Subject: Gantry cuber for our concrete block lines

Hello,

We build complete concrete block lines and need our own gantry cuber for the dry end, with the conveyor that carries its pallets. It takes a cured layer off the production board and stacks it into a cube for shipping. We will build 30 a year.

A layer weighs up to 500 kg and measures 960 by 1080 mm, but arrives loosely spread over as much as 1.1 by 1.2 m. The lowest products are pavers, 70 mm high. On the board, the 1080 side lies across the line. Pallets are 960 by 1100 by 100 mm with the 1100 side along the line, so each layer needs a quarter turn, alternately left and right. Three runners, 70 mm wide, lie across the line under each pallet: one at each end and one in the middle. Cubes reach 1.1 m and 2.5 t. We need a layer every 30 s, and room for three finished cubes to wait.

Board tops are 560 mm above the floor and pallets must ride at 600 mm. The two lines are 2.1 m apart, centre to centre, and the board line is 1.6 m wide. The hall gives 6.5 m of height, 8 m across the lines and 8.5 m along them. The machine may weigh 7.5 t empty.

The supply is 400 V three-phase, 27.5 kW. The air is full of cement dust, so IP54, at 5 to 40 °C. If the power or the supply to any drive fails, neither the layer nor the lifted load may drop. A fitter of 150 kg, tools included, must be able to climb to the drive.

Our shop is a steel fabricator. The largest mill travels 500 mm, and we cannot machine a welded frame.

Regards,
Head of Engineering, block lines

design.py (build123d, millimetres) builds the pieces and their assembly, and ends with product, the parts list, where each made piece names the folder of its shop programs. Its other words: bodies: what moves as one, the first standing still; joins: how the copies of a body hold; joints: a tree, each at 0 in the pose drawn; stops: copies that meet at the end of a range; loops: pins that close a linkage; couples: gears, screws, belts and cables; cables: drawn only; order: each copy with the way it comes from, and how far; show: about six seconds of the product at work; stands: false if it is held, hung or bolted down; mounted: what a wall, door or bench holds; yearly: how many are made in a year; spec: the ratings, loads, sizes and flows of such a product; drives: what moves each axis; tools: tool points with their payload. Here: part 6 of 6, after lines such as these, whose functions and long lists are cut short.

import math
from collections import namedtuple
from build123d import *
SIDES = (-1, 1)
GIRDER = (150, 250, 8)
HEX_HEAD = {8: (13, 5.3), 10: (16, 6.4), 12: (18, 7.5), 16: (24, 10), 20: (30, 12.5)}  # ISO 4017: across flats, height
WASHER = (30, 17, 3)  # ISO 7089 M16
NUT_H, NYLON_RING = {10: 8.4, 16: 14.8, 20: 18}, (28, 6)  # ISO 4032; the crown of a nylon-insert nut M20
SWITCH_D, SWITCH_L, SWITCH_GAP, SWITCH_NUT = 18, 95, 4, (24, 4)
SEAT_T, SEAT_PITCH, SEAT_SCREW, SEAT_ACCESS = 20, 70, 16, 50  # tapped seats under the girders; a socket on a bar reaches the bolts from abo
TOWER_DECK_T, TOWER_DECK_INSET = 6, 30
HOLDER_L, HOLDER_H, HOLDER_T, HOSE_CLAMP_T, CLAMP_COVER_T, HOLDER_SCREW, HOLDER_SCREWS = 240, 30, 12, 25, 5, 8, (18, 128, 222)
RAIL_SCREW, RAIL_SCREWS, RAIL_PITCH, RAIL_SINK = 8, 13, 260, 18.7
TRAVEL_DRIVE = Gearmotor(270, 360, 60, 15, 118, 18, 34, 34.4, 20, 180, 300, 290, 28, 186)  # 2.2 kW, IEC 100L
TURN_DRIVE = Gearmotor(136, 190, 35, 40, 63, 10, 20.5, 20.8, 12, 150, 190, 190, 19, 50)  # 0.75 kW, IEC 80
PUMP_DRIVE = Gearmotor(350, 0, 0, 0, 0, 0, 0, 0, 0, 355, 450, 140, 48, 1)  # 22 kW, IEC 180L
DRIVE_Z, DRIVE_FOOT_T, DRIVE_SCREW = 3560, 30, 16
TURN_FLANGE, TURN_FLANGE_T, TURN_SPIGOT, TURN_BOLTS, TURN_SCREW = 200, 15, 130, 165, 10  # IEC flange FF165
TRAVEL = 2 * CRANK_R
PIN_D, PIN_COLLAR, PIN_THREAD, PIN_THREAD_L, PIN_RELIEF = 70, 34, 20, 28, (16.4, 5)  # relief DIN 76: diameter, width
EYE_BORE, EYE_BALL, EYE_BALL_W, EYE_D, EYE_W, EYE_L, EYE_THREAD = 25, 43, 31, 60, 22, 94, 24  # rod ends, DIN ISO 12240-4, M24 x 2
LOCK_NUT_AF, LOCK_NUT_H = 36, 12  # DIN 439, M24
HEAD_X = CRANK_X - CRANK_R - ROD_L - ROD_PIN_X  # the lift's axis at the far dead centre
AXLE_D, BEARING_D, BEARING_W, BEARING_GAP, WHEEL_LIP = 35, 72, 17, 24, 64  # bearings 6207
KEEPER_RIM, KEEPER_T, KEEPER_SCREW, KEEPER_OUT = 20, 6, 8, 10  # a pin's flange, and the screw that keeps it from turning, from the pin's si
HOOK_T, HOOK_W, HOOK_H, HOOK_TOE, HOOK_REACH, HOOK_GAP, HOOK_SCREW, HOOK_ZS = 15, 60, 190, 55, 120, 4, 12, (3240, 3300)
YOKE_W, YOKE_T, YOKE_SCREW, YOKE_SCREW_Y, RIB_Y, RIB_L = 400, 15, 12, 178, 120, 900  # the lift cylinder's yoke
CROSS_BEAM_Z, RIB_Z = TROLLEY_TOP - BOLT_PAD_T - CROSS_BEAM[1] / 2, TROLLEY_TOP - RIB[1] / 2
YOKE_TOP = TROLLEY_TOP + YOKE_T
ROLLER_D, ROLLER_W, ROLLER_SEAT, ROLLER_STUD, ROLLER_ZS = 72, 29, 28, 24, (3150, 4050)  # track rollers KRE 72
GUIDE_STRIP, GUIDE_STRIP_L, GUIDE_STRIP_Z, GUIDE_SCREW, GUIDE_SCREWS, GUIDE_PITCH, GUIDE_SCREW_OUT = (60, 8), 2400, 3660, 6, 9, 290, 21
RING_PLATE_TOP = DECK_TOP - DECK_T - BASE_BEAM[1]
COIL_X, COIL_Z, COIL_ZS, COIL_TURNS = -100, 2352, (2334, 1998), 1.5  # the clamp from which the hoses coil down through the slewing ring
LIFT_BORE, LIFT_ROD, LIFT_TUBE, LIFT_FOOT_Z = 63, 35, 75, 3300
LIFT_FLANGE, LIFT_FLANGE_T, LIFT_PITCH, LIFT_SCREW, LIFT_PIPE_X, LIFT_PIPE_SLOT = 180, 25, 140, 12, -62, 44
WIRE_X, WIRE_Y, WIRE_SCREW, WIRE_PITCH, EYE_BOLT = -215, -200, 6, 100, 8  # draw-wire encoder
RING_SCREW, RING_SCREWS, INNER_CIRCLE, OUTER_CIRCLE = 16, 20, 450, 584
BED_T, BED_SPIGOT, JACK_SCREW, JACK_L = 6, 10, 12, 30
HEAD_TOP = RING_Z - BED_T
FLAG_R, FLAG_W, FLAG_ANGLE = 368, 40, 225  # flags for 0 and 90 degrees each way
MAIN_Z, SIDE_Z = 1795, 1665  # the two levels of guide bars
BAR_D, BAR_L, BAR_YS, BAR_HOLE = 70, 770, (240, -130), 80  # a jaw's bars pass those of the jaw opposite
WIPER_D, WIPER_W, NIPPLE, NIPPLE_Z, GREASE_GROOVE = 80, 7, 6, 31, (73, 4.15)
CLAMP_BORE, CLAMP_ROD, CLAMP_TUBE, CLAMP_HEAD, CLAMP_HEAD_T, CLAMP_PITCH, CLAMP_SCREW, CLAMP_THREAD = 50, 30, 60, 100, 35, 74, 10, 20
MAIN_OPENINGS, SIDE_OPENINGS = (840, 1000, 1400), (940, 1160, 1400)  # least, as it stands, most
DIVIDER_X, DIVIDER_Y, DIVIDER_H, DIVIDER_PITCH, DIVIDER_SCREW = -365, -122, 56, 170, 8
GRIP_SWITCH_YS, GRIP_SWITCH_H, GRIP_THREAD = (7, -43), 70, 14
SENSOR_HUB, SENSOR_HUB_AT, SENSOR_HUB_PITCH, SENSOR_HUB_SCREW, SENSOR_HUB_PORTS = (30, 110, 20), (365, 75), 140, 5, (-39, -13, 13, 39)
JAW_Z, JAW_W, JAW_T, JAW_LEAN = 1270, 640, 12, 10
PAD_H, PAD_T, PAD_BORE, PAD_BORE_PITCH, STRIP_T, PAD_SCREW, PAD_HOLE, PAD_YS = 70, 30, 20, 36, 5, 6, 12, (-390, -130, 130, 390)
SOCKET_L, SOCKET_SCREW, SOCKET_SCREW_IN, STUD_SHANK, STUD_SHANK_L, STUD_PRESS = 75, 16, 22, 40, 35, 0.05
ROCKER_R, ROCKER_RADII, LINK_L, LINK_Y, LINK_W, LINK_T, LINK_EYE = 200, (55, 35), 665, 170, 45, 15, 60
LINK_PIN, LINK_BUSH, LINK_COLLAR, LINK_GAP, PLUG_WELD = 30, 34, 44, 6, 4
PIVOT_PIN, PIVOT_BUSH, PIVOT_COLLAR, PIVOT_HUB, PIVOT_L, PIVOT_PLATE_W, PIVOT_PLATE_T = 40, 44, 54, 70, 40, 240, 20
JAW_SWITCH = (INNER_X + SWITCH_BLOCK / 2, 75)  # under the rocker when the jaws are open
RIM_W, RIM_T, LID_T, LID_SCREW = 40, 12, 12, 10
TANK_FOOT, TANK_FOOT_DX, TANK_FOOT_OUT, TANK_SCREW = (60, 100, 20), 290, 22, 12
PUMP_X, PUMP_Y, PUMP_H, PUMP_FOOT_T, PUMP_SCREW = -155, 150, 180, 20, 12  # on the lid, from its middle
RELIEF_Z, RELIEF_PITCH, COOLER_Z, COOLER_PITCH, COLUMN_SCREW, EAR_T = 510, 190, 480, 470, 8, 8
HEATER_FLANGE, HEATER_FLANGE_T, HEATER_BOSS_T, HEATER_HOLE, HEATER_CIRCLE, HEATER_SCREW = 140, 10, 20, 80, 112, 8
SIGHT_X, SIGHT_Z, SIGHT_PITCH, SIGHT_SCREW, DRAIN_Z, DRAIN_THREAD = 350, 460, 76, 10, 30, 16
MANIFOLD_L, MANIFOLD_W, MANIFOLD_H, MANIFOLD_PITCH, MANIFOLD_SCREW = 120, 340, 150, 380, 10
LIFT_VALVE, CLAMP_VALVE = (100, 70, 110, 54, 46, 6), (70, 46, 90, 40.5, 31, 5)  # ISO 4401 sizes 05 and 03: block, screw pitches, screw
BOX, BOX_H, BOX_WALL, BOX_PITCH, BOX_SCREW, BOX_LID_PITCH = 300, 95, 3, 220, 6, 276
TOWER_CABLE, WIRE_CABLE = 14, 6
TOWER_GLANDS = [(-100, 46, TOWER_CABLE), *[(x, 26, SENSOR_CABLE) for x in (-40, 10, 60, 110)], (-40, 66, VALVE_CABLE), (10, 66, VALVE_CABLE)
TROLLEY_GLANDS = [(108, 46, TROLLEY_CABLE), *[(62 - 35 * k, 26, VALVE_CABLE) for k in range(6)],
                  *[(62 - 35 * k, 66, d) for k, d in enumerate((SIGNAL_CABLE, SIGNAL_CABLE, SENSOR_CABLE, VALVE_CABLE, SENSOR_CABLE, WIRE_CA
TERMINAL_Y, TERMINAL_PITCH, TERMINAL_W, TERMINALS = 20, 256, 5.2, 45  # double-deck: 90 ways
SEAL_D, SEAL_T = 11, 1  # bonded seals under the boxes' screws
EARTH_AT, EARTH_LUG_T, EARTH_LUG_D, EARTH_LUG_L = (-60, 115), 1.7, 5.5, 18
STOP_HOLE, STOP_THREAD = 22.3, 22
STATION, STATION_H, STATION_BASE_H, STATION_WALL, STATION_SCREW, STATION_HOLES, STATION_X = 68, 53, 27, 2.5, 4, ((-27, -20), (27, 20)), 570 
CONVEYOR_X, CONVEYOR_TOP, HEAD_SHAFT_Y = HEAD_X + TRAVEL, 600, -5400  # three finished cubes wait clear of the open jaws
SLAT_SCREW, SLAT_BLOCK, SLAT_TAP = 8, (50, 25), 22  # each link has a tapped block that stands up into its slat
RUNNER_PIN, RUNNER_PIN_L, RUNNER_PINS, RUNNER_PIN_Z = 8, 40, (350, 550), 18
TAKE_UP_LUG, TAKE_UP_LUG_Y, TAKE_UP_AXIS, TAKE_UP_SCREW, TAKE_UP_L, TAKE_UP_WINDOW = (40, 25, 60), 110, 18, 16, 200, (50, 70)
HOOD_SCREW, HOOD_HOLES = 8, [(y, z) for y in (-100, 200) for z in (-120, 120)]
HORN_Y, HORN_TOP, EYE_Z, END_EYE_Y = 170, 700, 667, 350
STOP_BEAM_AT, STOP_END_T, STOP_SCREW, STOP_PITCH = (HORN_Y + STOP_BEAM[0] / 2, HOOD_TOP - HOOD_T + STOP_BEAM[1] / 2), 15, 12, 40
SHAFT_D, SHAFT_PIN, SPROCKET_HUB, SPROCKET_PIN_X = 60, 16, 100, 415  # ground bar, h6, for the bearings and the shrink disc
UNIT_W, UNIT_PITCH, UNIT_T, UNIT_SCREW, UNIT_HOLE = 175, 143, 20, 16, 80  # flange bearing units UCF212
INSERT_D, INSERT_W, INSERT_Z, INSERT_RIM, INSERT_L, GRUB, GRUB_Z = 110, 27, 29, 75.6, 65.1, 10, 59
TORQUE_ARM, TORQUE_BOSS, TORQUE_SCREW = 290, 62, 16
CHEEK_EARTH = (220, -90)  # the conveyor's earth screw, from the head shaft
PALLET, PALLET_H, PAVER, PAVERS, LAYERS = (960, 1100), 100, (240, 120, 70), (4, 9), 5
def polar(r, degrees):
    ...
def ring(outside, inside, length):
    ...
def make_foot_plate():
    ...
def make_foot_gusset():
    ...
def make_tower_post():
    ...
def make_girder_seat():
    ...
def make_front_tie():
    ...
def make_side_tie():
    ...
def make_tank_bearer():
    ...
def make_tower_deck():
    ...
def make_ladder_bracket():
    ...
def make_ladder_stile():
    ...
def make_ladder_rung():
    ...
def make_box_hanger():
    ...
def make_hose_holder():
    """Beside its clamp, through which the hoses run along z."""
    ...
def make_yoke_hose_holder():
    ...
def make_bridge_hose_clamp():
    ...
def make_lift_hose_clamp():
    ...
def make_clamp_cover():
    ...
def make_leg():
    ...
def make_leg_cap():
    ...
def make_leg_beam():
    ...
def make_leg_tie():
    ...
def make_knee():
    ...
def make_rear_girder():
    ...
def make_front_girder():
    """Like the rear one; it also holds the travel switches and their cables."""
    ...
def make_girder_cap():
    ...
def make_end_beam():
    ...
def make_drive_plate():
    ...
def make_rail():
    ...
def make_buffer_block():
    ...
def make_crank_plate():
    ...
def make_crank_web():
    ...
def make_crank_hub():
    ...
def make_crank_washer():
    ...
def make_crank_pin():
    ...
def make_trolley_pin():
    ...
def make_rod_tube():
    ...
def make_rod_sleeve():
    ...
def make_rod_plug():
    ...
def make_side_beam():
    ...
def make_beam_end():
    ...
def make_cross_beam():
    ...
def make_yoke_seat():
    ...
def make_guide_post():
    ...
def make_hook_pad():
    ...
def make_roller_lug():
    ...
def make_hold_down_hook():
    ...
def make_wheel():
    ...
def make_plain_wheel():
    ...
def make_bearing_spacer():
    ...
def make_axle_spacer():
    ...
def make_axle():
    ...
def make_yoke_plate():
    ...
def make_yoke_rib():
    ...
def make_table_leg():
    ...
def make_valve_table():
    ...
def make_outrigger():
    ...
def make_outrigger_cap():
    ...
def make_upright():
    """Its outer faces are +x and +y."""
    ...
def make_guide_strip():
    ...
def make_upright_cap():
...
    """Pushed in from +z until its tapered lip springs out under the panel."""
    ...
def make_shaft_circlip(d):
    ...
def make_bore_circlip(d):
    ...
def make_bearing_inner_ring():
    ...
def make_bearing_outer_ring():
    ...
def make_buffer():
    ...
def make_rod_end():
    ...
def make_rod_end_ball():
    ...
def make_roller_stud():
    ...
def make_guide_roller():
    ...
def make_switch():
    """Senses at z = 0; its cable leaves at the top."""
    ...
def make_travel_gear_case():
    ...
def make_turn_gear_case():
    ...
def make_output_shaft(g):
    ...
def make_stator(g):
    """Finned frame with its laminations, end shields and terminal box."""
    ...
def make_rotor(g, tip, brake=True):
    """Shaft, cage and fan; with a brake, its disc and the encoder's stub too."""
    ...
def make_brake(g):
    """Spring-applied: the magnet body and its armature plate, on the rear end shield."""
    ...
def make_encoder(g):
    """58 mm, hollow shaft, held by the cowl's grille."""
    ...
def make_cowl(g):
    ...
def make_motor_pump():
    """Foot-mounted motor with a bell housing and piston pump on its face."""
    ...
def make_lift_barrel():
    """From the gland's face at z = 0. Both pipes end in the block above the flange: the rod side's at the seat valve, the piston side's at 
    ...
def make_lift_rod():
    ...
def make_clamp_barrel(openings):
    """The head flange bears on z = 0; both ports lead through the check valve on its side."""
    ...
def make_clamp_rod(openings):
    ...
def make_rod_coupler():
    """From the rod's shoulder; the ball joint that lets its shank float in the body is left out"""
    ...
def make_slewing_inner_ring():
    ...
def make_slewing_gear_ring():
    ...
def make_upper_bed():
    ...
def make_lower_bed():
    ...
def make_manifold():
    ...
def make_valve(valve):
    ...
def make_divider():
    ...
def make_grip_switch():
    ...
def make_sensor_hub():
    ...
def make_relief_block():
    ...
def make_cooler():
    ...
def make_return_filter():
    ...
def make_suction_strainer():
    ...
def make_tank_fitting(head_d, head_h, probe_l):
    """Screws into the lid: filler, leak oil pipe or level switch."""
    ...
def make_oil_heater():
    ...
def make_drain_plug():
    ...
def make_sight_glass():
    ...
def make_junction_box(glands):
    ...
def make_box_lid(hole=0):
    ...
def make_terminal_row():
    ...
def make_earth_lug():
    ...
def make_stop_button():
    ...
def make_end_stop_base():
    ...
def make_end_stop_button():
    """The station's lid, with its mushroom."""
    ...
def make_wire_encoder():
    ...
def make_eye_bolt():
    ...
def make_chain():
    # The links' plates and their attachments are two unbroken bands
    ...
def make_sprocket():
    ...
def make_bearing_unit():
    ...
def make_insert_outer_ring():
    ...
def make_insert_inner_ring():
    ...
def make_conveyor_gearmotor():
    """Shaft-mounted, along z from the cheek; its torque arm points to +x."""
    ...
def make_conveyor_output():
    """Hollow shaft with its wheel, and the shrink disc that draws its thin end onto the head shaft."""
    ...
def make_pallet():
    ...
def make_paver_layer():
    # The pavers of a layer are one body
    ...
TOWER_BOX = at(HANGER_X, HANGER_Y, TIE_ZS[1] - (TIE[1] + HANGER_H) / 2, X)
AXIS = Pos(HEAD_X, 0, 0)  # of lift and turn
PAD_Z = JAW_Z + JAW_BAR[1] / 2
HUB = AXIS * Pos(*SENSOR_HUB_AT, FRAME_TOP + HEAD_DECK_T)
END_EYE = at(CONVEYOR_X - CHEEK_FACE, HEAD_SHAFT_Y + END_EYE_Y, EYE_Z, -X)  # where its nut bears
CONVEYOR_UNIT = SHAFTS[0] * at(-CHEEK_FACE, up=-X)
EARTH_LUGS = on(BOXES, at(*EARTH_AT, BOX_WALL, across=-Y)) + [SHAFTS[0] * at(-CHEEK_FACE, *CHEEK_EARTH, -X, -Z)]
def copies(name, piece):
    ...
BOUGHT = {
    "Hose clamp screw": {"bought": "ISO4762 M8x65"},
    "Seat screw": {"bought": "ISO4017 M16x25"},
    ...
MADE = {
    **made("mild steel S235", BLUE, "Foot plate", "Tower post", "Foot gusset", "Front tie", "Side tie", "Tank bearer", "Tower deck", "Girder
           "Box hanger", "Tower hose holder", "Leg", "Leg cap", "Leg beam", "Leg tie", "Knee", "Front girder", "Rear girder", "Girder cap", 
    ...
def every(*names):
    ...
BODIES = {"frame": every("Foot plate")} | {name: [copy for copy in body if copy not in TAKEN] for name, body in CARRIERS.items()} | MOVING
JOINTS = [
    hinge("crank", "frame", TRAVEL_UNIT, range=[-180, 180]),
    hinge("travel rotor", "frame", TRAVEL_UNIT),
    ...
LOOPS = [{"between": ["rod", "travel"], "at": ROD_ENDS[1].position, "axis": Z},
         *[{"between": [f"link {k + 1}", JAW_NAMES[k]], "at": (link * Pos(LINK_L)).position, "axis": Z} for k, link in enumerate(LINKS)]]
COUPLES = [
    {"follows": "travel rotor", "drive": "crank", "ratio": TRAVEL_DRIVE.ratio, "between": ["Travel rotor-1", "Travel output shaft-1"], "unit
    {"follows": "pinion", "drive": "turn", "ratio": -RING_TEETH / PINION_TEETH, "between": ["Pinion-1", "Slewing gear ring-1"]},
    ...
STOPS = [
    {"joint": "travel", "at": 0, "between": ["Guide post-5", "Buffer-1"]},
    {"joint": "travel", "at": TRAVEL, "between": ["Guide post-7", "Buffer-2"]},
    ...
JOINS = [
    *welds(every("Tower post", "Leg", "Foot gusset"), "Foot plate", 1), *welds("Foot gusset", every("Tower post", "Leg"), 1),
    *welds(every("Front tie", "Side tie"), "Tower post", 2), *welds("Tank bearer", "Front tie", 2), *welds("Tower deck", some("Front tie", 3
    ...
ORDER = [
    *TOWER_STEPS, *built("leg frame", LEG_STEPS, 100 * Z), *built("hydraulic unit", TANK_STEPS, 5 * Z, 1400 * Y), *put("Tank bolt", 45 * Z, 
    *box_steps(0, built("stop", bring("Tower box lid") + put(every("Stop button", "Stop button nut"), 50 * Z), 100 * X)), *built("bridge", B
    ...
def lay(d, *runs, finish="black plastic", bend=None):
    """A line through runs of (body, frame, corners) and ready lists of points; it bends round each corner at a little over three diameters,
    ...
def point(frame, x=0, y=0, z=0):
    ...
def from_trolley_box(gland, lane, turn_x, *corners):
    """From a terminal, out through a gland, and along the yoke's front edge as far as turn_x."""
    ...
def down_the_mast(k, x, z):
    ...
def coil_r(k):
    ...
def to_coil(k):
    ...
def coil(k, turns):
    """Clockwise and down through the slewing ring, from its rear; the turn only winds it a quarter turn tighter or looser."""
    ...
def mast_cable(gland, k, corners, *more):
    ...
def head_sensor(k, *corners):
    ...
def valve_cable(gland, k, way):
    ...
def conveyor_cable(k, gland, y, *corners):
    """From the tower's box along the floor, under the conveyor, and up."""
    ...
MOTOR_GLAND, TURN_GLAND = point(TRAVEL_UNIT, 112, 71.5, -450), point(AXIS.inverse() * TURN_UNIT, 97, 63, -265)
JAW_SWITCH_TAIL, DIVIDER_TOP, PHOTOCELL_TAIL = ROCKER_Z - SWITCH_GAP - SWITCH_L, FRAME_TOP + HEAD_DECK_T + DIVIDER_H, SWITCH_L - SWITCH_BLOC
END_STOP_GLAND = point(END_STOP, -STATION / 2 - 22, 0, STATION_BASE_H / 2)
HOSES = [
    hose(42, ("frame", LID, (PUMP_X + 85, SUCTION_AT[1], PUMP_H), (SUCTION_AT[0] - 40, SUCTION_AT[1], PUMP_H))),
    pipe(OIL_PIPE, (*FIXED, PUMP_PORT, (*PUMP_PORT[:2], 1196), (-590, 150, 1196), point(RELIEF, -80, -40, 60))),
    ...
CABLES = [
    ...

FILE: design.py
    conveyor_cable(1, 7, HEAD_SHAFT_Y + END_EYE_Y, point(END_EYE, z=PHOTOCELL_TAIL)),
    conveyor_cable(2, 6, HEAD_SHAFT_Y + END_EYE_Y + 30, (-3060, *END_STOP_GLAND[1:]), END_STOP_GLAND),
    lay(5, ("frame", TOWER_BOX, (0, BOX / 3, BOX_H - 37), (0, BOX / 3, 35), (0, TERMINAL_Y + 25, 35))),
    *[lay(4, (body, lug, (EARTH_LUG_L, 0, 3), (37, 0, 3), (53, 0, 27), (EARTH_AT[1] - TERMINAL_Y - 25, 0, 27)), finish="green plastic") for body, lug in zip(("frame", "travel"), EARTH_LUGS)],
    lay(4, ("frame", CONVEYOR_UNIT, (CHEEK_EARTH[0], EARTH_LUG_L - CHEEK_EARTH[1], 3), (CHEEK_EARTH[0], 150, 3), (180, 150, 25), (-250, 150, 25), (-250, -100, 25), (-250, -100, 80)), finish="green plastic"),
    *[valve_cable(2 * k + 1 + (way > 0), k, way) for k in range(3) for way in SIDES],
    mast_cable(7, 0, (*to_coil(0), (COIL_X + 15, coil_r(0), COIL_Z)), coil(0, COIL_TURNS + 0.5), ("turn", HUB, (-70, 0, SENSOR_HUB[2] / 2), (-SENSOR_HUB[0] / 2, 0, SENSOR_HUB[2] / 2))),
    mast_cable(8, 6, (*down_the_mast(6, -160, 2560), (-160, 220, 2560), (180, 0, 2560), (510, 0, 2560), (TURN_GLAND[0] + 15, TURN_GLAND[1] - 64, TURN_GLAND[2] + 30), (TURN_GLAND[0] - 9, TURN_GLAND[1] + 20, TURN_GLAND[2] + 30))),
    mast_cable(9, 7, (*down_the_mast(7, -160, 2545), (-260, 240, 2545), (*polar(FLAG_R, FLAG_ANGLE), 2545), (*polar(FLAG_R, FLAG_ANGLE), HEAD_TOP + SWITCH_GAP + SWITCH_L))),
    *[lay(TROLLEY_GLANDS[gland][2], from_trolley_box(gland, lane, -120, (x, lane, YOKE_TOP + z), (x, -100, YOKE_TOP + z))) for gland, lane, x, z in ((10, -235, LIFT_PIPE_X, 110), (11, -245, -20, 135))],
    lay(WIRE_CABLE, from_trolley_box(12, -300, WIRE_X, (WIRE_X, -300, RIB_Z), (WIRE_X, -275, RIB_Z))),
    lay(1.5, ("travel", AXIS, (WIRE_X, WIRE_Y, RIB_Z - 60), (WIRE_X, WIRE_Y, RIB_Z - 70)), ("lift", AXIS, (WIRE_X, WIRE_Y, RING_PLATE_TOP + 50), (WIRE_X, WIRE_Y, RING_PLATE_TOP + 40)), finish="steel"),
    *[head_sensor(k, (DIVIDER_X, DIVIDER_Y + y, DIVIDER_TOP + GRIP_SWITCH_H), (DIVIDER_X, DIVIDER_Y + y, 2120 - 8 * k), (-315, lane, 2120 - 8 * k), (-315, lane, 1970), (325, lane, 1970))
      for k, (y, lane) in enumerate(zip(GRIP_SWITCH_YS, (-292, -284)))],
    head_sensor(2, (-JAW_SWITCH[1], -JAW_SWITCH[0], SIDE_Z - JAW_SWITCH_TAIL), (-JAW_SWITCH[1], -JAW_SWITCH[0], 1715), (-JAW_SWITCH[1], -200, 1715), (280, -200, 1715), (280, -200, 1980)),
    head_sensor(3, (*JAW_SWITCH, MAIN_Z + JAW_SWITCH_TAIL), (*JAW_SWITCH, 1745), (280, 50, 1745), (280, 50, 1975)),
]

# ======== Ratings ========

GRIP = round(math.pi / 4 * (CLAMP_BORE**2 - CLAMP_ROD**2) * 16, -2)  # N, on the rod side at 16 MPa; the guides' friction leaves 16 kN of it at the pad
HOIST = round(math.pi / 4 * (LIFT_BORE**2 - LIFT_ROD**2) * 16, -2)
# Each clamp has a cylinder for each jaw, of which one is named, and the hydraulic axes' brakes are their holding valves
DRIVES = [
    {"joint": "crank", "by": ["Travel stator-1", "Travel rotor-1"], "rated": 2550, "peak": 3800, "speed": 46, "brake": True},
    {"joint": "lift", "by": ["Lift barrel-1", "Lift rod-1"], "rated": 0.9 * HOIST, "peak": HOIST, "speed": 350, "brake": True},
    {"joint": "turn", "by": ["Turn stator-1", "Turn rotor-1"], "rated": 1280, "peak": 1900, "speed": 29, "brake": True},
    {"joint": "main clamp", "by": ["Main barrel-1", "Main rod-1"], "rated": 16000, "peak": GRIP, "speed": 100, "brake": True},
    {"joint": "side clamp", "by": ["Side barrel-1", "Side rod-1"], "rated": 10000, "peak": GRIP, "speed": 100, "brake": True},
    {"joint": "conveyor", "by": ["Conveyor gearmotor-1", "Conveyor output-1"], "rated": 1850, "peak": 2800, "speed": 42, "brake": True},
]
MAIN_SHUT, SIDE_SHUT = (PAVER[1] * PAVERS[1] - MAIN_OPENINGS[1]) / 2, (PAVER[0] * PAVERS[0] - SIDE_OPENINGS[1]) / 2
OPEN = {"main clamp": (MAIN_OPENINGS[2] - MAIN_OPENINGS[1]) / 2, "side clamp": (SIDE_OPENINGS[2] - SIDE_OPENINGS[1]) / 2}
SHOW = [
    {"move": OPEN, "seconds": 0.5},
    {"move": {"lift": -700}, "seconds": 1},
    {"move": {"main clamp": MAIN_SHUT, "side clamp": SIDE_SHUT}, "seconds": 0.6},
    {"move": {"lift": 250}, "seconds": 1},
    {"move": {"crank": -180, "turn": 90}, "seconds": 2},
    {"move": {"lift": CONVEYOR_TOP + PALLET_H + LAYERS * PAVER[2] + 10 - JAW_Z}, "seconds": 0.7},
    {"move": OPEN, "seconds": 0.5},
    {"move": {"lift": 0}, "seconds": 0.5},
    {"move": {"crank": 0, "turn": 0, "main clamp": 0, "side clamp": 0}, "seconds": 1.7},
]

if __name__ == "__main__":
    assembly = Compound(children=[
        *copies("Foot plate", make_foot_plate()),  # Foot plate
        *copies("Tower post", make_tower_post()),  # Tower post
        *copies("Foot gusset", make_foot_gusset()),  # Foot gusset
        *copies("Front tie", make_front_tie()),  # Front tie
        *copies("Side tie", make_side_tie()),  # Side tie
        *copies("Tank bearer", make_tank_bearer()),  # Tank bearer
        *copies("Tower deck", make_tower_deck()),  # Tower deck
        *copies("Girder seat", make_girder_seat()),  # Girder seat
        *copies("Ladder bracket", make_ladder_bracket()),  # Ladder bracket
        *copies("Ladder stile", make_ladder_stile()),  # Ladder stile
        *copies("Ladder rung", make_ladder_rung()),  # Ladder rung
        *copies("Box hanger", make_box_hanger()),  # Box hanger
        *copies("Tower hose holder", make_hose_holder()),  # Tower hose holder
        *copies("Bridge hose clamp", make_bridge_hose_clamp()),  # Bridge hose clamp
        *copies("Lift hose clamp", make_lift_hose_clamp()),  # Lift hose clamp
        *copies("Clamp cover", make_clamp_cover()),  # Clamp cover
        *copies("Hose clamp screw", make_cap_screw(HOLDER_SCREW, 65)),  # Hose clamp screw
        *copies("Leg", make_leg()),  # Leg
        *copies("Leg cap", make_leg_cap()),  # Leg cap
        *copies("Leg beam", make_leg_beam()),  # Leg beam
        *copies("Leg tie", make_leg_tie()),  # Leg tie
        *copies("Knee", make_knee()),  # Knee
        *copies("Front girder", make_front_girder()),  # Front girder
        *copies("Rear girder", make_rear_girder()),  # Rear girder
        *copies("Girder cap", make_girder_cap()),  # Girder cap
        *copies("End beam", make_end_beam()),  # End beam
        *copies("Drive plate", make_drive_plate()),  # Drive plate
        *copies("Seat screw", make_hex_bolt(SEAT_SCREW, 25)),  # Seat screw
        *copies("Rail", make_rail()),  # Rail
        *copies("Rail screw", make_sunk_screw(RAIL_SCREW, 40)),  # Rail screw
        *copies("Buffer block", make_buffer_block()),  # Buffer block
        *copies("Buffer", make_buffer()),  # Buffer
        *copies("Deck grommet", make_grommet(TOWER_DECK_T)),  # Deck grommet
        *copies("Grommet", make_grommet(GIRDER[2])),  # Grommet
        *copies("Travel switch", make_switch()),  # Travel switch
        *copies("Travel switch nut", make_nut(SWITCH_D, *SWITCH_NUT)),  # Travel switch nut
        *copies("Travel gear case", make_travel_gear_case()),  # Travel gear case
        *copies("Travel output shaft", make_output_shaft(TRAVEL_DRIVE)),  # Travel output shaft
        *copies("Travel stator", make_stator(TRAVEL_DRIVE)),  # Travel stator
        *copies("Travel rotor", make_rotor(TRAVEL_DRIVE, 15 - TRAVEL_DRIVE.case_l / 2)),  # Travel rotor
        *copies("Travel brake", make_brake(TRAVEL_DRIVE)),  # Travel brake
        *copies("Travel encoder", make_encoder(TRAVEL_DRIVE)),  # Travel encoder
        *copies("Travel cowl", make_cowl(TRAVEL_DRIVE)),  # Travel cowl
        *copies("Drive bolt", make_hex_bolt(DRIVE_SCREW, 50)),  # Drive bolt
        *copies("Crank hub", make_crank_hub()),  # Crank hub
        *copies("Crank plate", make_crank_plate()),  # Crank plate
        *copies("Crank web", make_crank_web()),  # Crank web
        *copies("Crank pin", make_crank_pin()),  # Crank pin
        *copies("Crank washer", make_crank_washer()),  # Crank washer
        *copies("Crank bolt", make_hex_bolt(TRAVEL_DRIVE.tap, 50)),  # Crank bolt
        *copies("Rod tube", make_rod_tube()),  # Rod tube
        *copies("Rod sleeve", make_rod_sleeve()),  # Rod sleeve
        *copies("Rod plug", make_rod_plug()),  # Rod plug
        *copies("Rod lock nut", make_nut(EYE_THREAD, LOCK_NUT_AF, LOCK_NUT_H)),  # Rod lock nut
        *copies("Rod end", make_rod_end()),  # Rod end
        *copies("Rod end ball", make_rod_end_ball()),  # Rod end ball
        *copies("Rod pin nut", make_nylon_insert_nut(PIN_THREAD)),  # Rod pin nut
        *copies("Side beam", make_side_beam()),  # Side beam
        *copies("Beam end", make_beam_end()),  # Beam end
        *copies("Cross beam", make_cross_beam()),  # Cross beam
        *copies("Yoke seat", make_yoke_seat()),  # Yoke seat
        *copies("Guide post", make_guide_post()),  # Guide post
        *copies("Hook pad", make_hook_pad()),  # Hook pad
        *copies("Roller lug", make_roller_lug()),  # Roller lug
        *copies("Roller stud", make_roller_stud()),  # Roller stud
        *copies("Guide roller", make_guide_roller()),  # Guide roller
        *copies("Roller nut", make_nut(ROLLER_STUD, LOCK_NUT_AF, LOCK_NUT_H)),  # Roller nut
        *copies("Hold down hook", make_hold_down_hook()),  # Hold down hook
        *copies("Hook bolt", make_hex_bolt(HOOK_SCREW, 30)),  # Hook bolt
        *copies("Wheel", make_wheel()),  # Wheel
        *copies("Plain wheel", make_plain_wheel()),  # Plain wheel
        *copies("Wheel bearing inner ring", make_bearing_inner_ring()),  # Wheel bearing inner ring
        *copies("Wheel bearing outer ring", make_bearing_outer_ring()),  # Wheel bearing outer ring
        *copies("Bearing spacer", make_bearing_spacer()),  # Bearing spacer
        *copies("Wheel circlip", make_bore_circlip(BEARING_D)),  # Wheel circlip
        *copies("Axle spacer", make_axle_spacer()),  # Axle spacer
        *copies("Axle", make_axle()),  # Axle
        *copies("Axle screw", make_cap_screw(KEEPER_SCREW, 16)),  # Axle screw
        *copies("Yoke plate", make_yoke_plate()),  # Yoke plate
        *copies("Yoke rib", make_yoke_rib()),  # Yoke rib
        *copies("Yoke bolt", make_hex_bolt(YOKE_SCREW, 30)),  # Yoke bolt
        *copies("Trolley pin", make_trolley_pin()),  # Trolley pin
        *copies("Table leg", make_table_leg()),  # Table leg
        *copies("Valve table", make_valve_table()),  # Valve table
        *copies("Outrigger", make_outrigger()),  # Outrigger
        *copies("Outrigger cap", make_outrigger_cap()),  # Outrigger cap
        *copies("Trolley hose holder", make_hose_holder()),  # Trolley hose holder
        *copies("Yoke hose holder", make_yoke_hose_holder()),  # Yoke hose holder
        *copies("Yoke holder screw", make_cap_screw(HOLDER_SCREW, 40)),  # Yoke holder screw
        *copies("Manifold", make_manifold()),  # Manifold
        *copies("Manifold screw", make_cap_screw(MANIFOLD_SCREW, 20)),  # Manifold screw
        *copies("Clamp valve", make_valve(CLAMP_VALVE)),  # Clamp valve
        *copies("Clamp valve screw", make_cap_screw(CLAMP_VALVE[5], 100)),  # Clamp valve screw
        *copies("Lift valve", make_valve(LIFT_VALVE)),  # Lift valve
        *copies("Lift valve screw", make_cap_screw(LIFT_VALVE[5], 120)),  # Lift valve screw
        *copies("Lift barrel", make_lift_barrel()),  # Lift barrel
        *copies("Lift rod", make_lift_rod()),  # Lift rod
        *copies("Lift bolt", make_hex_bolt(LIFT_SCREW, 40)),  # Lift bolt
        *copies("Wire encoder", make_wire_encoder()),  # Wire encoder
        *copies("Wire encoder screw", make_cap_screw(WIRE_SCREW, 16)),  # Wire encoder screw
        *copies("Trolley box", make_junction_box(TROLLEY_GLANDS)),  # Trolley box
        *copies("Junction box", make_junction_box(TOWER_GLANDS)),  # Junction box
        *copies("Box seal", ring(SEAL_D, BOX_SCREW + 0.1, SEAL_T)),  # Box seal
        *copies("Box screw", make_cap_screw(BOX_SCREW, 12)),  # Box screw
        *copies("Earth lug", make_earth_lug()),  # Earth lug
        *copies("Earth screw", make_cap_screw(BOX_SCREW, 12)),  # Earth screw
        *copies("Terminal row", make_terminal_row()),  # Terminal row
        *copies("Terminal screw", make_cap_screw(BOX_SCREW, 10)),  # Terminal screw
        *copies("Tower box lid", make_box_lid(STOP_HOLE)),  # Tower box lid
        *copies("Trolley box lid", make_box_lid()),  # Trolley box lid
        *copies("Box lid screw", make_cap_screw(BOX_SCREW, 12)),  # Box lid screw
        *copies("Stop button", make_stop_button()),  # Stop button
        *copies("Stop button nut", make_nut(STOP_THREAD, 27, 6)),  # Stop button nut
        *copies("Upright", make_upright()),  # Upright
        *copies("Guide strip", make_guide_strip()),  # Guide strip
        *copies("Guide strip screw", make_sunk_screw(GUIDE_SCREW, 16)),  # Guide strip screw
        *copies("Upright cap", make_upright_cap()),  # Upright cap
        *copies("Mast front tie", make_mast_front_tie()),  # Mast front tie
        *copies("Mast side tie", make_mast_side_tie()),  # Mast side tie
        *copies("Mast short tie", make_mast_short_tie()),  # Mast short tie
        *copies("Hose riser", make_hose_riser()),  # Hose riser
        *copies("Mast hose holder", make_hose_holder()),  # Mast hose holder
        *copies("Coil hose holder", make_hose_holder()),  # Coil hose holder
        *copies("Mast deck", make_mast_deck()),  # Mast deck
        *copies("Base front beam", make_base_front_beam()),  # Base front beam
        *copies("Base side beam", make_base_side_beam()),  # Base side beam
        *copies("Base short beam", make_base_short_beam()),  # Base short beam
        *copies("Ring plate", make_ring_plate()),  # Ring plate
        *copies("Turn buffer block", make_buffer_block()),  # Turn buffer block
        *copies("Turn buffer", make_buffer()),  # Turn buffer
        *copies("Upper jack screw", make_set_screw(JACK_SCREW, JACK_L)),  # Upper jack screw
        *copies("Upper bed", make_upper_bed()),  # Upper bed
        *copies("Clevis plate", make_clevis_plate()),  # Clevis plate
        *copies("Clevis pin", make_clevis_pin()),  # Clevis pin
        *copies("Clevis screw", make_cap_screw(KEEPER_SCREW, 20)),  # Clevis screw
        *copies("Eye bolt", make_eye_bolt()),  # Eye bolt
        *copies("Turn switch", make_switch()),  # Turn switch
        *copies("Turn switch nut", make_nut(SWITCH_D, *SWITCH_NUT)),  # Turn switch nut
        *copies("Turn gear case", make_turn_gear_case()),  # Turn gear case
        *copies("Turn output shaft", make_output_shaft(TURN_DRIVE)),  # Turn output shaft
        *copies("Turn stator", make_stator(TURN_DRIVE)),  # Turn stator
        *copies("Turn rotor", make_rotor(TURN_DRIVE, 15 - TURN_DRIVE.case_l / 2)),  # Turn rotor
        *copies("Turn brake", make_brake(TURN_DRIVE)),  # Turn brake
        *copies("Turn encoder", make_encoder(TURN_DRIVE)),  # Turn encoder
        *copies("Turn cowl", make_cowl(TURN_DRIVE)),  # Turn cowl
        *copies("Turn drive screw", make_cap_screw(TURN_SCREW, 30)),  # Turn drive screw
        *copies("Pinion", make_pinion()),  # Pinion
        *copies("Pinion washer", make_pinion_washer()),  # Pinion washer
        *copies("Pinion bolt", make_hex_bolt(TURN_DRIVE.tap, 30)),  # Pinion bolt
        *copies("Slewing inner ring", make_slewing_inner_ring()),  # Slewing inner ring
        *copies("Slewing gear ring", make_slewing_gear_ring()),  # Slewing gear ring
        *copies("Inner ring screw", make_cap_screw(RING_SCREW, 50)),  # Inner ring screw
        *copies("Gear ring screw", make_cap_screw(RING_SCREW, 110)),  # Gear ring screw
        *copies("Lower jack screw", make_set_screw(JACK_SCREW, JACK_L)),  # Lower jack screw
        *copies("Lower bed", make_lower_bed()),  # Lower bed
        *copies("Head plate", make_head_plate()),  # Head plate
        *copies("Stop lug", make_stop_lug()),  # Stop lug
        *copies("Crown beam", make_crown_beam()),  # Crown beam
        *copies("Crown tie", make_crown_tie()),  # Crown tie
        *copies("Crown post", make_crown_post()),  # Crown post
        *copies("Head deck", make_head_deck()),  # Head deck
        *copies("Main wall", make_main_wall()),  # Main wall
        *copies("Side wall", make_side_wall()),  # Side wall
        *copies("Inner wall", make_inner_wall()),  # Inner wall
        *copies("Pivot plate", make_pivot_plate()),  # Pivot plate
        *copies("Pivot stud", make_pivot_stud()),  # Pivot stud
        *copies("Switch block", make_switch_block()),  # Switch block
        *copies("Bush housing", make_bush_housing()),  # Bush housing
        *copies("Guide bush", make_guide_bush()),  # Guide bush
        *copies("Wiper", ring(WIPER_D, BAR_D, WIPER_W)),  # Wiper
        *copies("Grease nipple", make_grease_nipple()),  # Grease nipple
        *copies("Housing screw", make_flange_bolt(55)),  # Housing screw
        *copies("Main barrel", make_clamp_barrel(MAIN_OPENINGS)),  # Main barrel
        *copies("Main rod", make_clamp_rod(MAIN_OPENINGS)),  # Main rod
        *copies("Side barrel", make_clamp_barrel(SIDE_OPENINGS)),  # Side barrel
        *copies("Side rod", make_clamp_rod(SIDE_OPENINGS)),  # Side rod
        *copies("Clamp screw", make_cap_screw(CLAMP_SCREW, 35)),  # Clamp screw
        *copies("Jaw switch", make_switch()),  # Jaw switch
        *copies("Jaw switch nut", make_nut(SWITCH_D, *SWITCH_NUT)),  # Jaw switch nut
        *copies("Divider", make_divider()),  # Divider
        *copies("Divider screw", make_cap_screw(DIVIDER_SCREW, 20)),  # Divider screw
        *copies("Grip switch", make_grip_switch()),  # Grip switch
        *copies("Sensor hub", make_sensor_hub()),  # Sensor hub
        *copies("Sensor hub screw", make_cap_screw(SENSOR_HUB_SCREW, 16)),  # Sensor hub screw
        *copies("Rocker", make_rocker()),  # Rocker
        *copies("Rocker hub", make_rocker_hub()),  # Rocker hub
        *copies("Rocker bush", ring(PIVOT_BUSH, PIVOT_PIN + 0.06, PIVOT_L)),  # Rocker bush
        *copies("Rocker circlip", make_shaft_circlip(PIVOT_PIN)),  # Rocker circlip
        *copies("Rocker stud", make_rocker_stud()),  # Rocker stud
        *copies("Link", make_link()),  # Link
        *copies("Link eye", make_link_eye()),  # Link eye
        *copies("Link bush", ring(LINK_BUSH, LINK_PIN + 0.04, LINK_T)),  # Link bush
        *copies("Link circlip", make_shaft_circlip(LINK_PIN)),  # Link circlip
        *copies("Main jaw bar", make_main_jaw_bar()),  # Main jaw bar
        *copies("Side jaw bar", make_side_jaw_bar()),  # Side jaw bar
        *copies("Main cheek", make_main_cheek()),  # Main cheek
        *copies("Side cheek", make_side_cheek()),  # Side cheek
        *copies("Main jaw plate", make_main_jaw_plate()),  # Main jaw plate
        *copies("Side jaw plate", make_side_jaw_plate()),  # Side jaw plate
        *copies("Header stub", make_header_stub()),  # Header stub
        *copies("Jaw header", make_jaw_header()),  # Jaw header
        *copies("Jaw stud", make_jaw_stud()),  # Jaw stud
        *copies("Guide bar", make_guide_bar()),  # Guide bar
        *copies("Socket screw", make_cap_screw(SOCKET_SCREW, 50)),  # Socket screw
        *copies("Rod coupler", make_rod_coupler()),  # Rod coupler
        *copies("Pad", make_pad()),  # Pad
        *copies("Side pad", make_side_pad()),  # Side pad

        *copies("Pad strip", make_pad_strip()),  # Pad strip
        *copies("Side pad strip", make_side_pad_strip()),  # Side pad strip
        *copies("Pad screw", make_cap_screw(PAD_SCREW, 12)),  # Pad screw
        *copies("Tank shell", make_tank_shell()),  # Tank shell
        *copies("Tank front", make_tank_front()),  # Tank front
        *copies("Tank back", make_tank_back()),  # Tank back
        *copies("Tank baffle", make_tank_baffle()),  # Tank baffle
        *copies("Tank foot", make_tank_foot()),  # Tank foot
        *copies("Tank bolt", make_hex_bolt(TANK_SCREW, 35)),  # Tank bolt
        *copies("Tank rim", make_tank_rim()),  # Tank rim
        *copies("Tank gasket", make_tank_gasket()),  # Tank gasket
        *copies("Tank lid", make_tank_lid()),  # Tank lid
        *copies("Lid bolt", make_hex_bolt(LID_SCREW, 25)),  # Lid bolt
        *copies("Sight glass", make_sight_glass()),  # Sight glass
        *copies("Sight glass bolt", make_hex_bolt(SIGHT_SCREW, 30)),  # Sight glass bolt
        *copies("Sight glass nut", make_nut(SIGHT_SCREW, HEX_HEAD[SIGHT_SCREW][0], NUT_H[SIGHT_SCREW])),  # Sight glass nut
        *copies("Drain boss", make_drain_boss()),  # Drain boss
        *copies("Drain plug", make_drain_plug()),  # Drain plug
        *copies("Valve column", make_valve_column()),  # Valve column
        *copies("Column cap", make_column_cap()),  # Column cap
        *copies("Motor pump", make_motor_pump()),  # Motor pump
        *copies("Pump rotor", make_rotor(PUMP_DRIVE, 239, brake=False)),  # Pump rotor
        *copies("Pump bolt", make_hex_bolt(PUMP_SCREW, 30)),  # Pump bolt
        *copies("Relief block", make_relief_block()),  # Relief block
        *copies("Oil cooler", make_cooler()),  # Oil cooler
        *copies("Return filter", make_return_filter()),  # Return filter
        *copies("Suction strainer", make_suction_strainer()),  # Suction strainer
        *copies("Fitting screw", make_cap_screw(COLUMN_SCREW, 16)),  # Fitting screw
        *copies("Filler", make_tank_fitting(76, 50, 80)),  # Filler
        *copies("Leak oil pipe", make_tank_fitting(24, 20, 300)),  # Leak oil pipe
        *copies("Heater boss", make_heater_boss()),  # Heater boss
        *copies("Oil heater", make_oil_heater()),  # Oil heater
        *copies("Heater screw", make_cap_screw(HEATER_SCREW, 25)),  # Heater screw
        *copies("Level switch", make_tank_fitting(40, 40, 250)),  # Level switch
        *copies("Stand foot", make_stand_foot()),  # Stand foot
        *copies("Stand leg", make_stand_leg()),  # Stand leg
        *copies("Stand cap", make_stand_cap()),  # Stand cap
        *copies("Long stand rail", make_long_stand_rail()),  # Long stand rail
        *copies("Stand rail", make_stand_rail()),  # Stand rail
        *copies("Stand tie", make_stand_tie()),  # Stand tie
        *copies("Return track", make_return_track()),  # Return track
        *copies("Return runner", make_return_runner()),  # Return runner
        *copies("Runner pin", make_spring_pin(RUNNER_PIN, RUNNER_PIN_L)),  # Runner pin
        *copies("Chain track", make_chain_track()),  # Chain track
        *copies("Head cheek", make_head_cheek()),  # Head cheek
        *copies("Tail cheek", make_tail_cheek()),  # Tail cheek
        *copies("Take-up lug", make_take_up_lug()),  # Take-up lug
        *copies("Take-up screw", make_hex_bolt(TAKE_UP_SCREW, TAKE_UP_L)),  # Take-up screw
        *copies("Take-up nut", make_nut(TAKE_UP_SCREW, HEX_HEAD[TAKE_UP_SCREW][0], NUT_H[TAKE_UP_SCREW])),  # Take-up nut
        *copies("Bearing unit", make_bearing_unit()),  # Bearing unit
        *copies("Insert outer ring", make_insert_outer_ring()),  # Insert outer ring
        *copies("Insert inner ring", make_insert_inner_ring()),  # Insert inner ring
        *copies("Grub screw", make_set_screw(GRUB, GRUB)),  # Grub screw
        *copies("Unit washer", ring(*WASHER)),  # Unit washer
        *copies("Unit bolt", make_hex_bolt(UNIT_SCREW, 65)),  # Unit bolt
        *copies("Unit nut", make_nut(UNIT_SCREW, HEX_HEAD[UNIT_SCREW][0], NUT_H[UNIT_SCREW])),  # Unit nut
        *copies("Head shaft", make_head_shaft()),  # Head shaft
        *copies("Tail shaft", make_tail_shaft()),  # Tail shaft
        *copies("Sprocket", make_sprocket()),  # Sprocket
        *copies("Shaft pin", make_spring_pin(SHAFT_PIN, SPROCKET_HUB)),  # Shaft pin
        *copies("Conveyor gearmotor", make_conveyor_gearmotor()),  # Conveyor gearmotor
        *copies("Conveyor output", make_conveyor_output()),  # Conveyor output
        *copies("Torque bolt", make_hex_bolt(TORQUE_SCREW, 80)),  # Torque bolt
        *copies("Chain", make_chain()),  # Chain
        *copies("Slat", make_slat()),  # Slat
        *copies("Slat screw", make_sunk_screw(SLAT_SCREW, 20)),  # Slat screw
        *copies("Hood", make_hood()),  # Hood
        *copies("Hood side", make_hood_side()),  # Hood side
        *copies("Hood screw", make_hex_bolt(HOOD_SCREW, 16)),  # Hood screw
        *copies("Stop beam", make_stop_beam()),  # Stop beam
        *copies("Stop beam end", make_stop_beam_end()),  # Stop beam end
        *copies("Stop beam screw", make_hex_bolt(STOP_SCREW, 35)),  # Stop beam screw
        *copies("End stop base", make_end_stop_base()),  # End stop base
        *copies("End stop screw", make_cap_screw(STATION_SCREW, 10)),  # End stop screw
        *copies("End stop button", make_end_stop_button()),  # End stop button
        *copies("Stanchion", make_stanchion()),  # Stanchion
        *copies("Pallet guide", make_pallet_guide()),  # Pallet guide
        *copies("Photocell", make_switch()),  # Photocell, not shown
        *copies("Photocell nut", make_nut(SWITCH_D, *SWITCH_NUT)),  # Photocell nut
        *copies("Pallet", make_pallet()),  # Pallet
        *copies("Paver layer", make_paver_layer()),  # Paver layer
    ])

product = {
    "name": "Concrete block cuber",
    "yearly": 30,
    "pieces": MADE | BOUGHT,
    "bodies": BODIES,
    "joins": JOINS,
    "joints": JOINTS,
    "stops": STOPS,
    "loops": LOOPS,
    "couples": COUPLES,
    "drives": DRIVES,
    "tools": [{"on": "Pad-1", "at": [HEAD_X, 0, PAD_Z], "payload_kg": 500}],
    "cables": HOSES + CABLES,
    "order": ORDER,
    "show": SHOW,
    "stands": False,
    "mounted": every("Foot plate", "Stand foot"),
    "spec": {"grams": 5_900_000, "volts": 400, "watts": 27_500, "ip": 54, "hot": {"Oil heater-1": 60},
             "work": [{"drive": "crank", "by": "motor", "out": "travel", "travel": TRAVEL, "newtons": 2100, "rated": 1000 * DRIVES[0]["rated"]}],
             "loads": [{"on": "Pad-1", "newtons": DRIVES[3]["rated"], "way": [1, 0, 0]}, {"on": "Side pad-1", "newtons": DRIVES[4]["rated"], "way": [0, 1, 0]},
                       {"on": "Ladder rung-4", "newtons": 1500, "way": [0, 0, -1]}, {"on": "Tower deck-1", "newtons": 1500, "way": [0, 0, -1]}]},
}
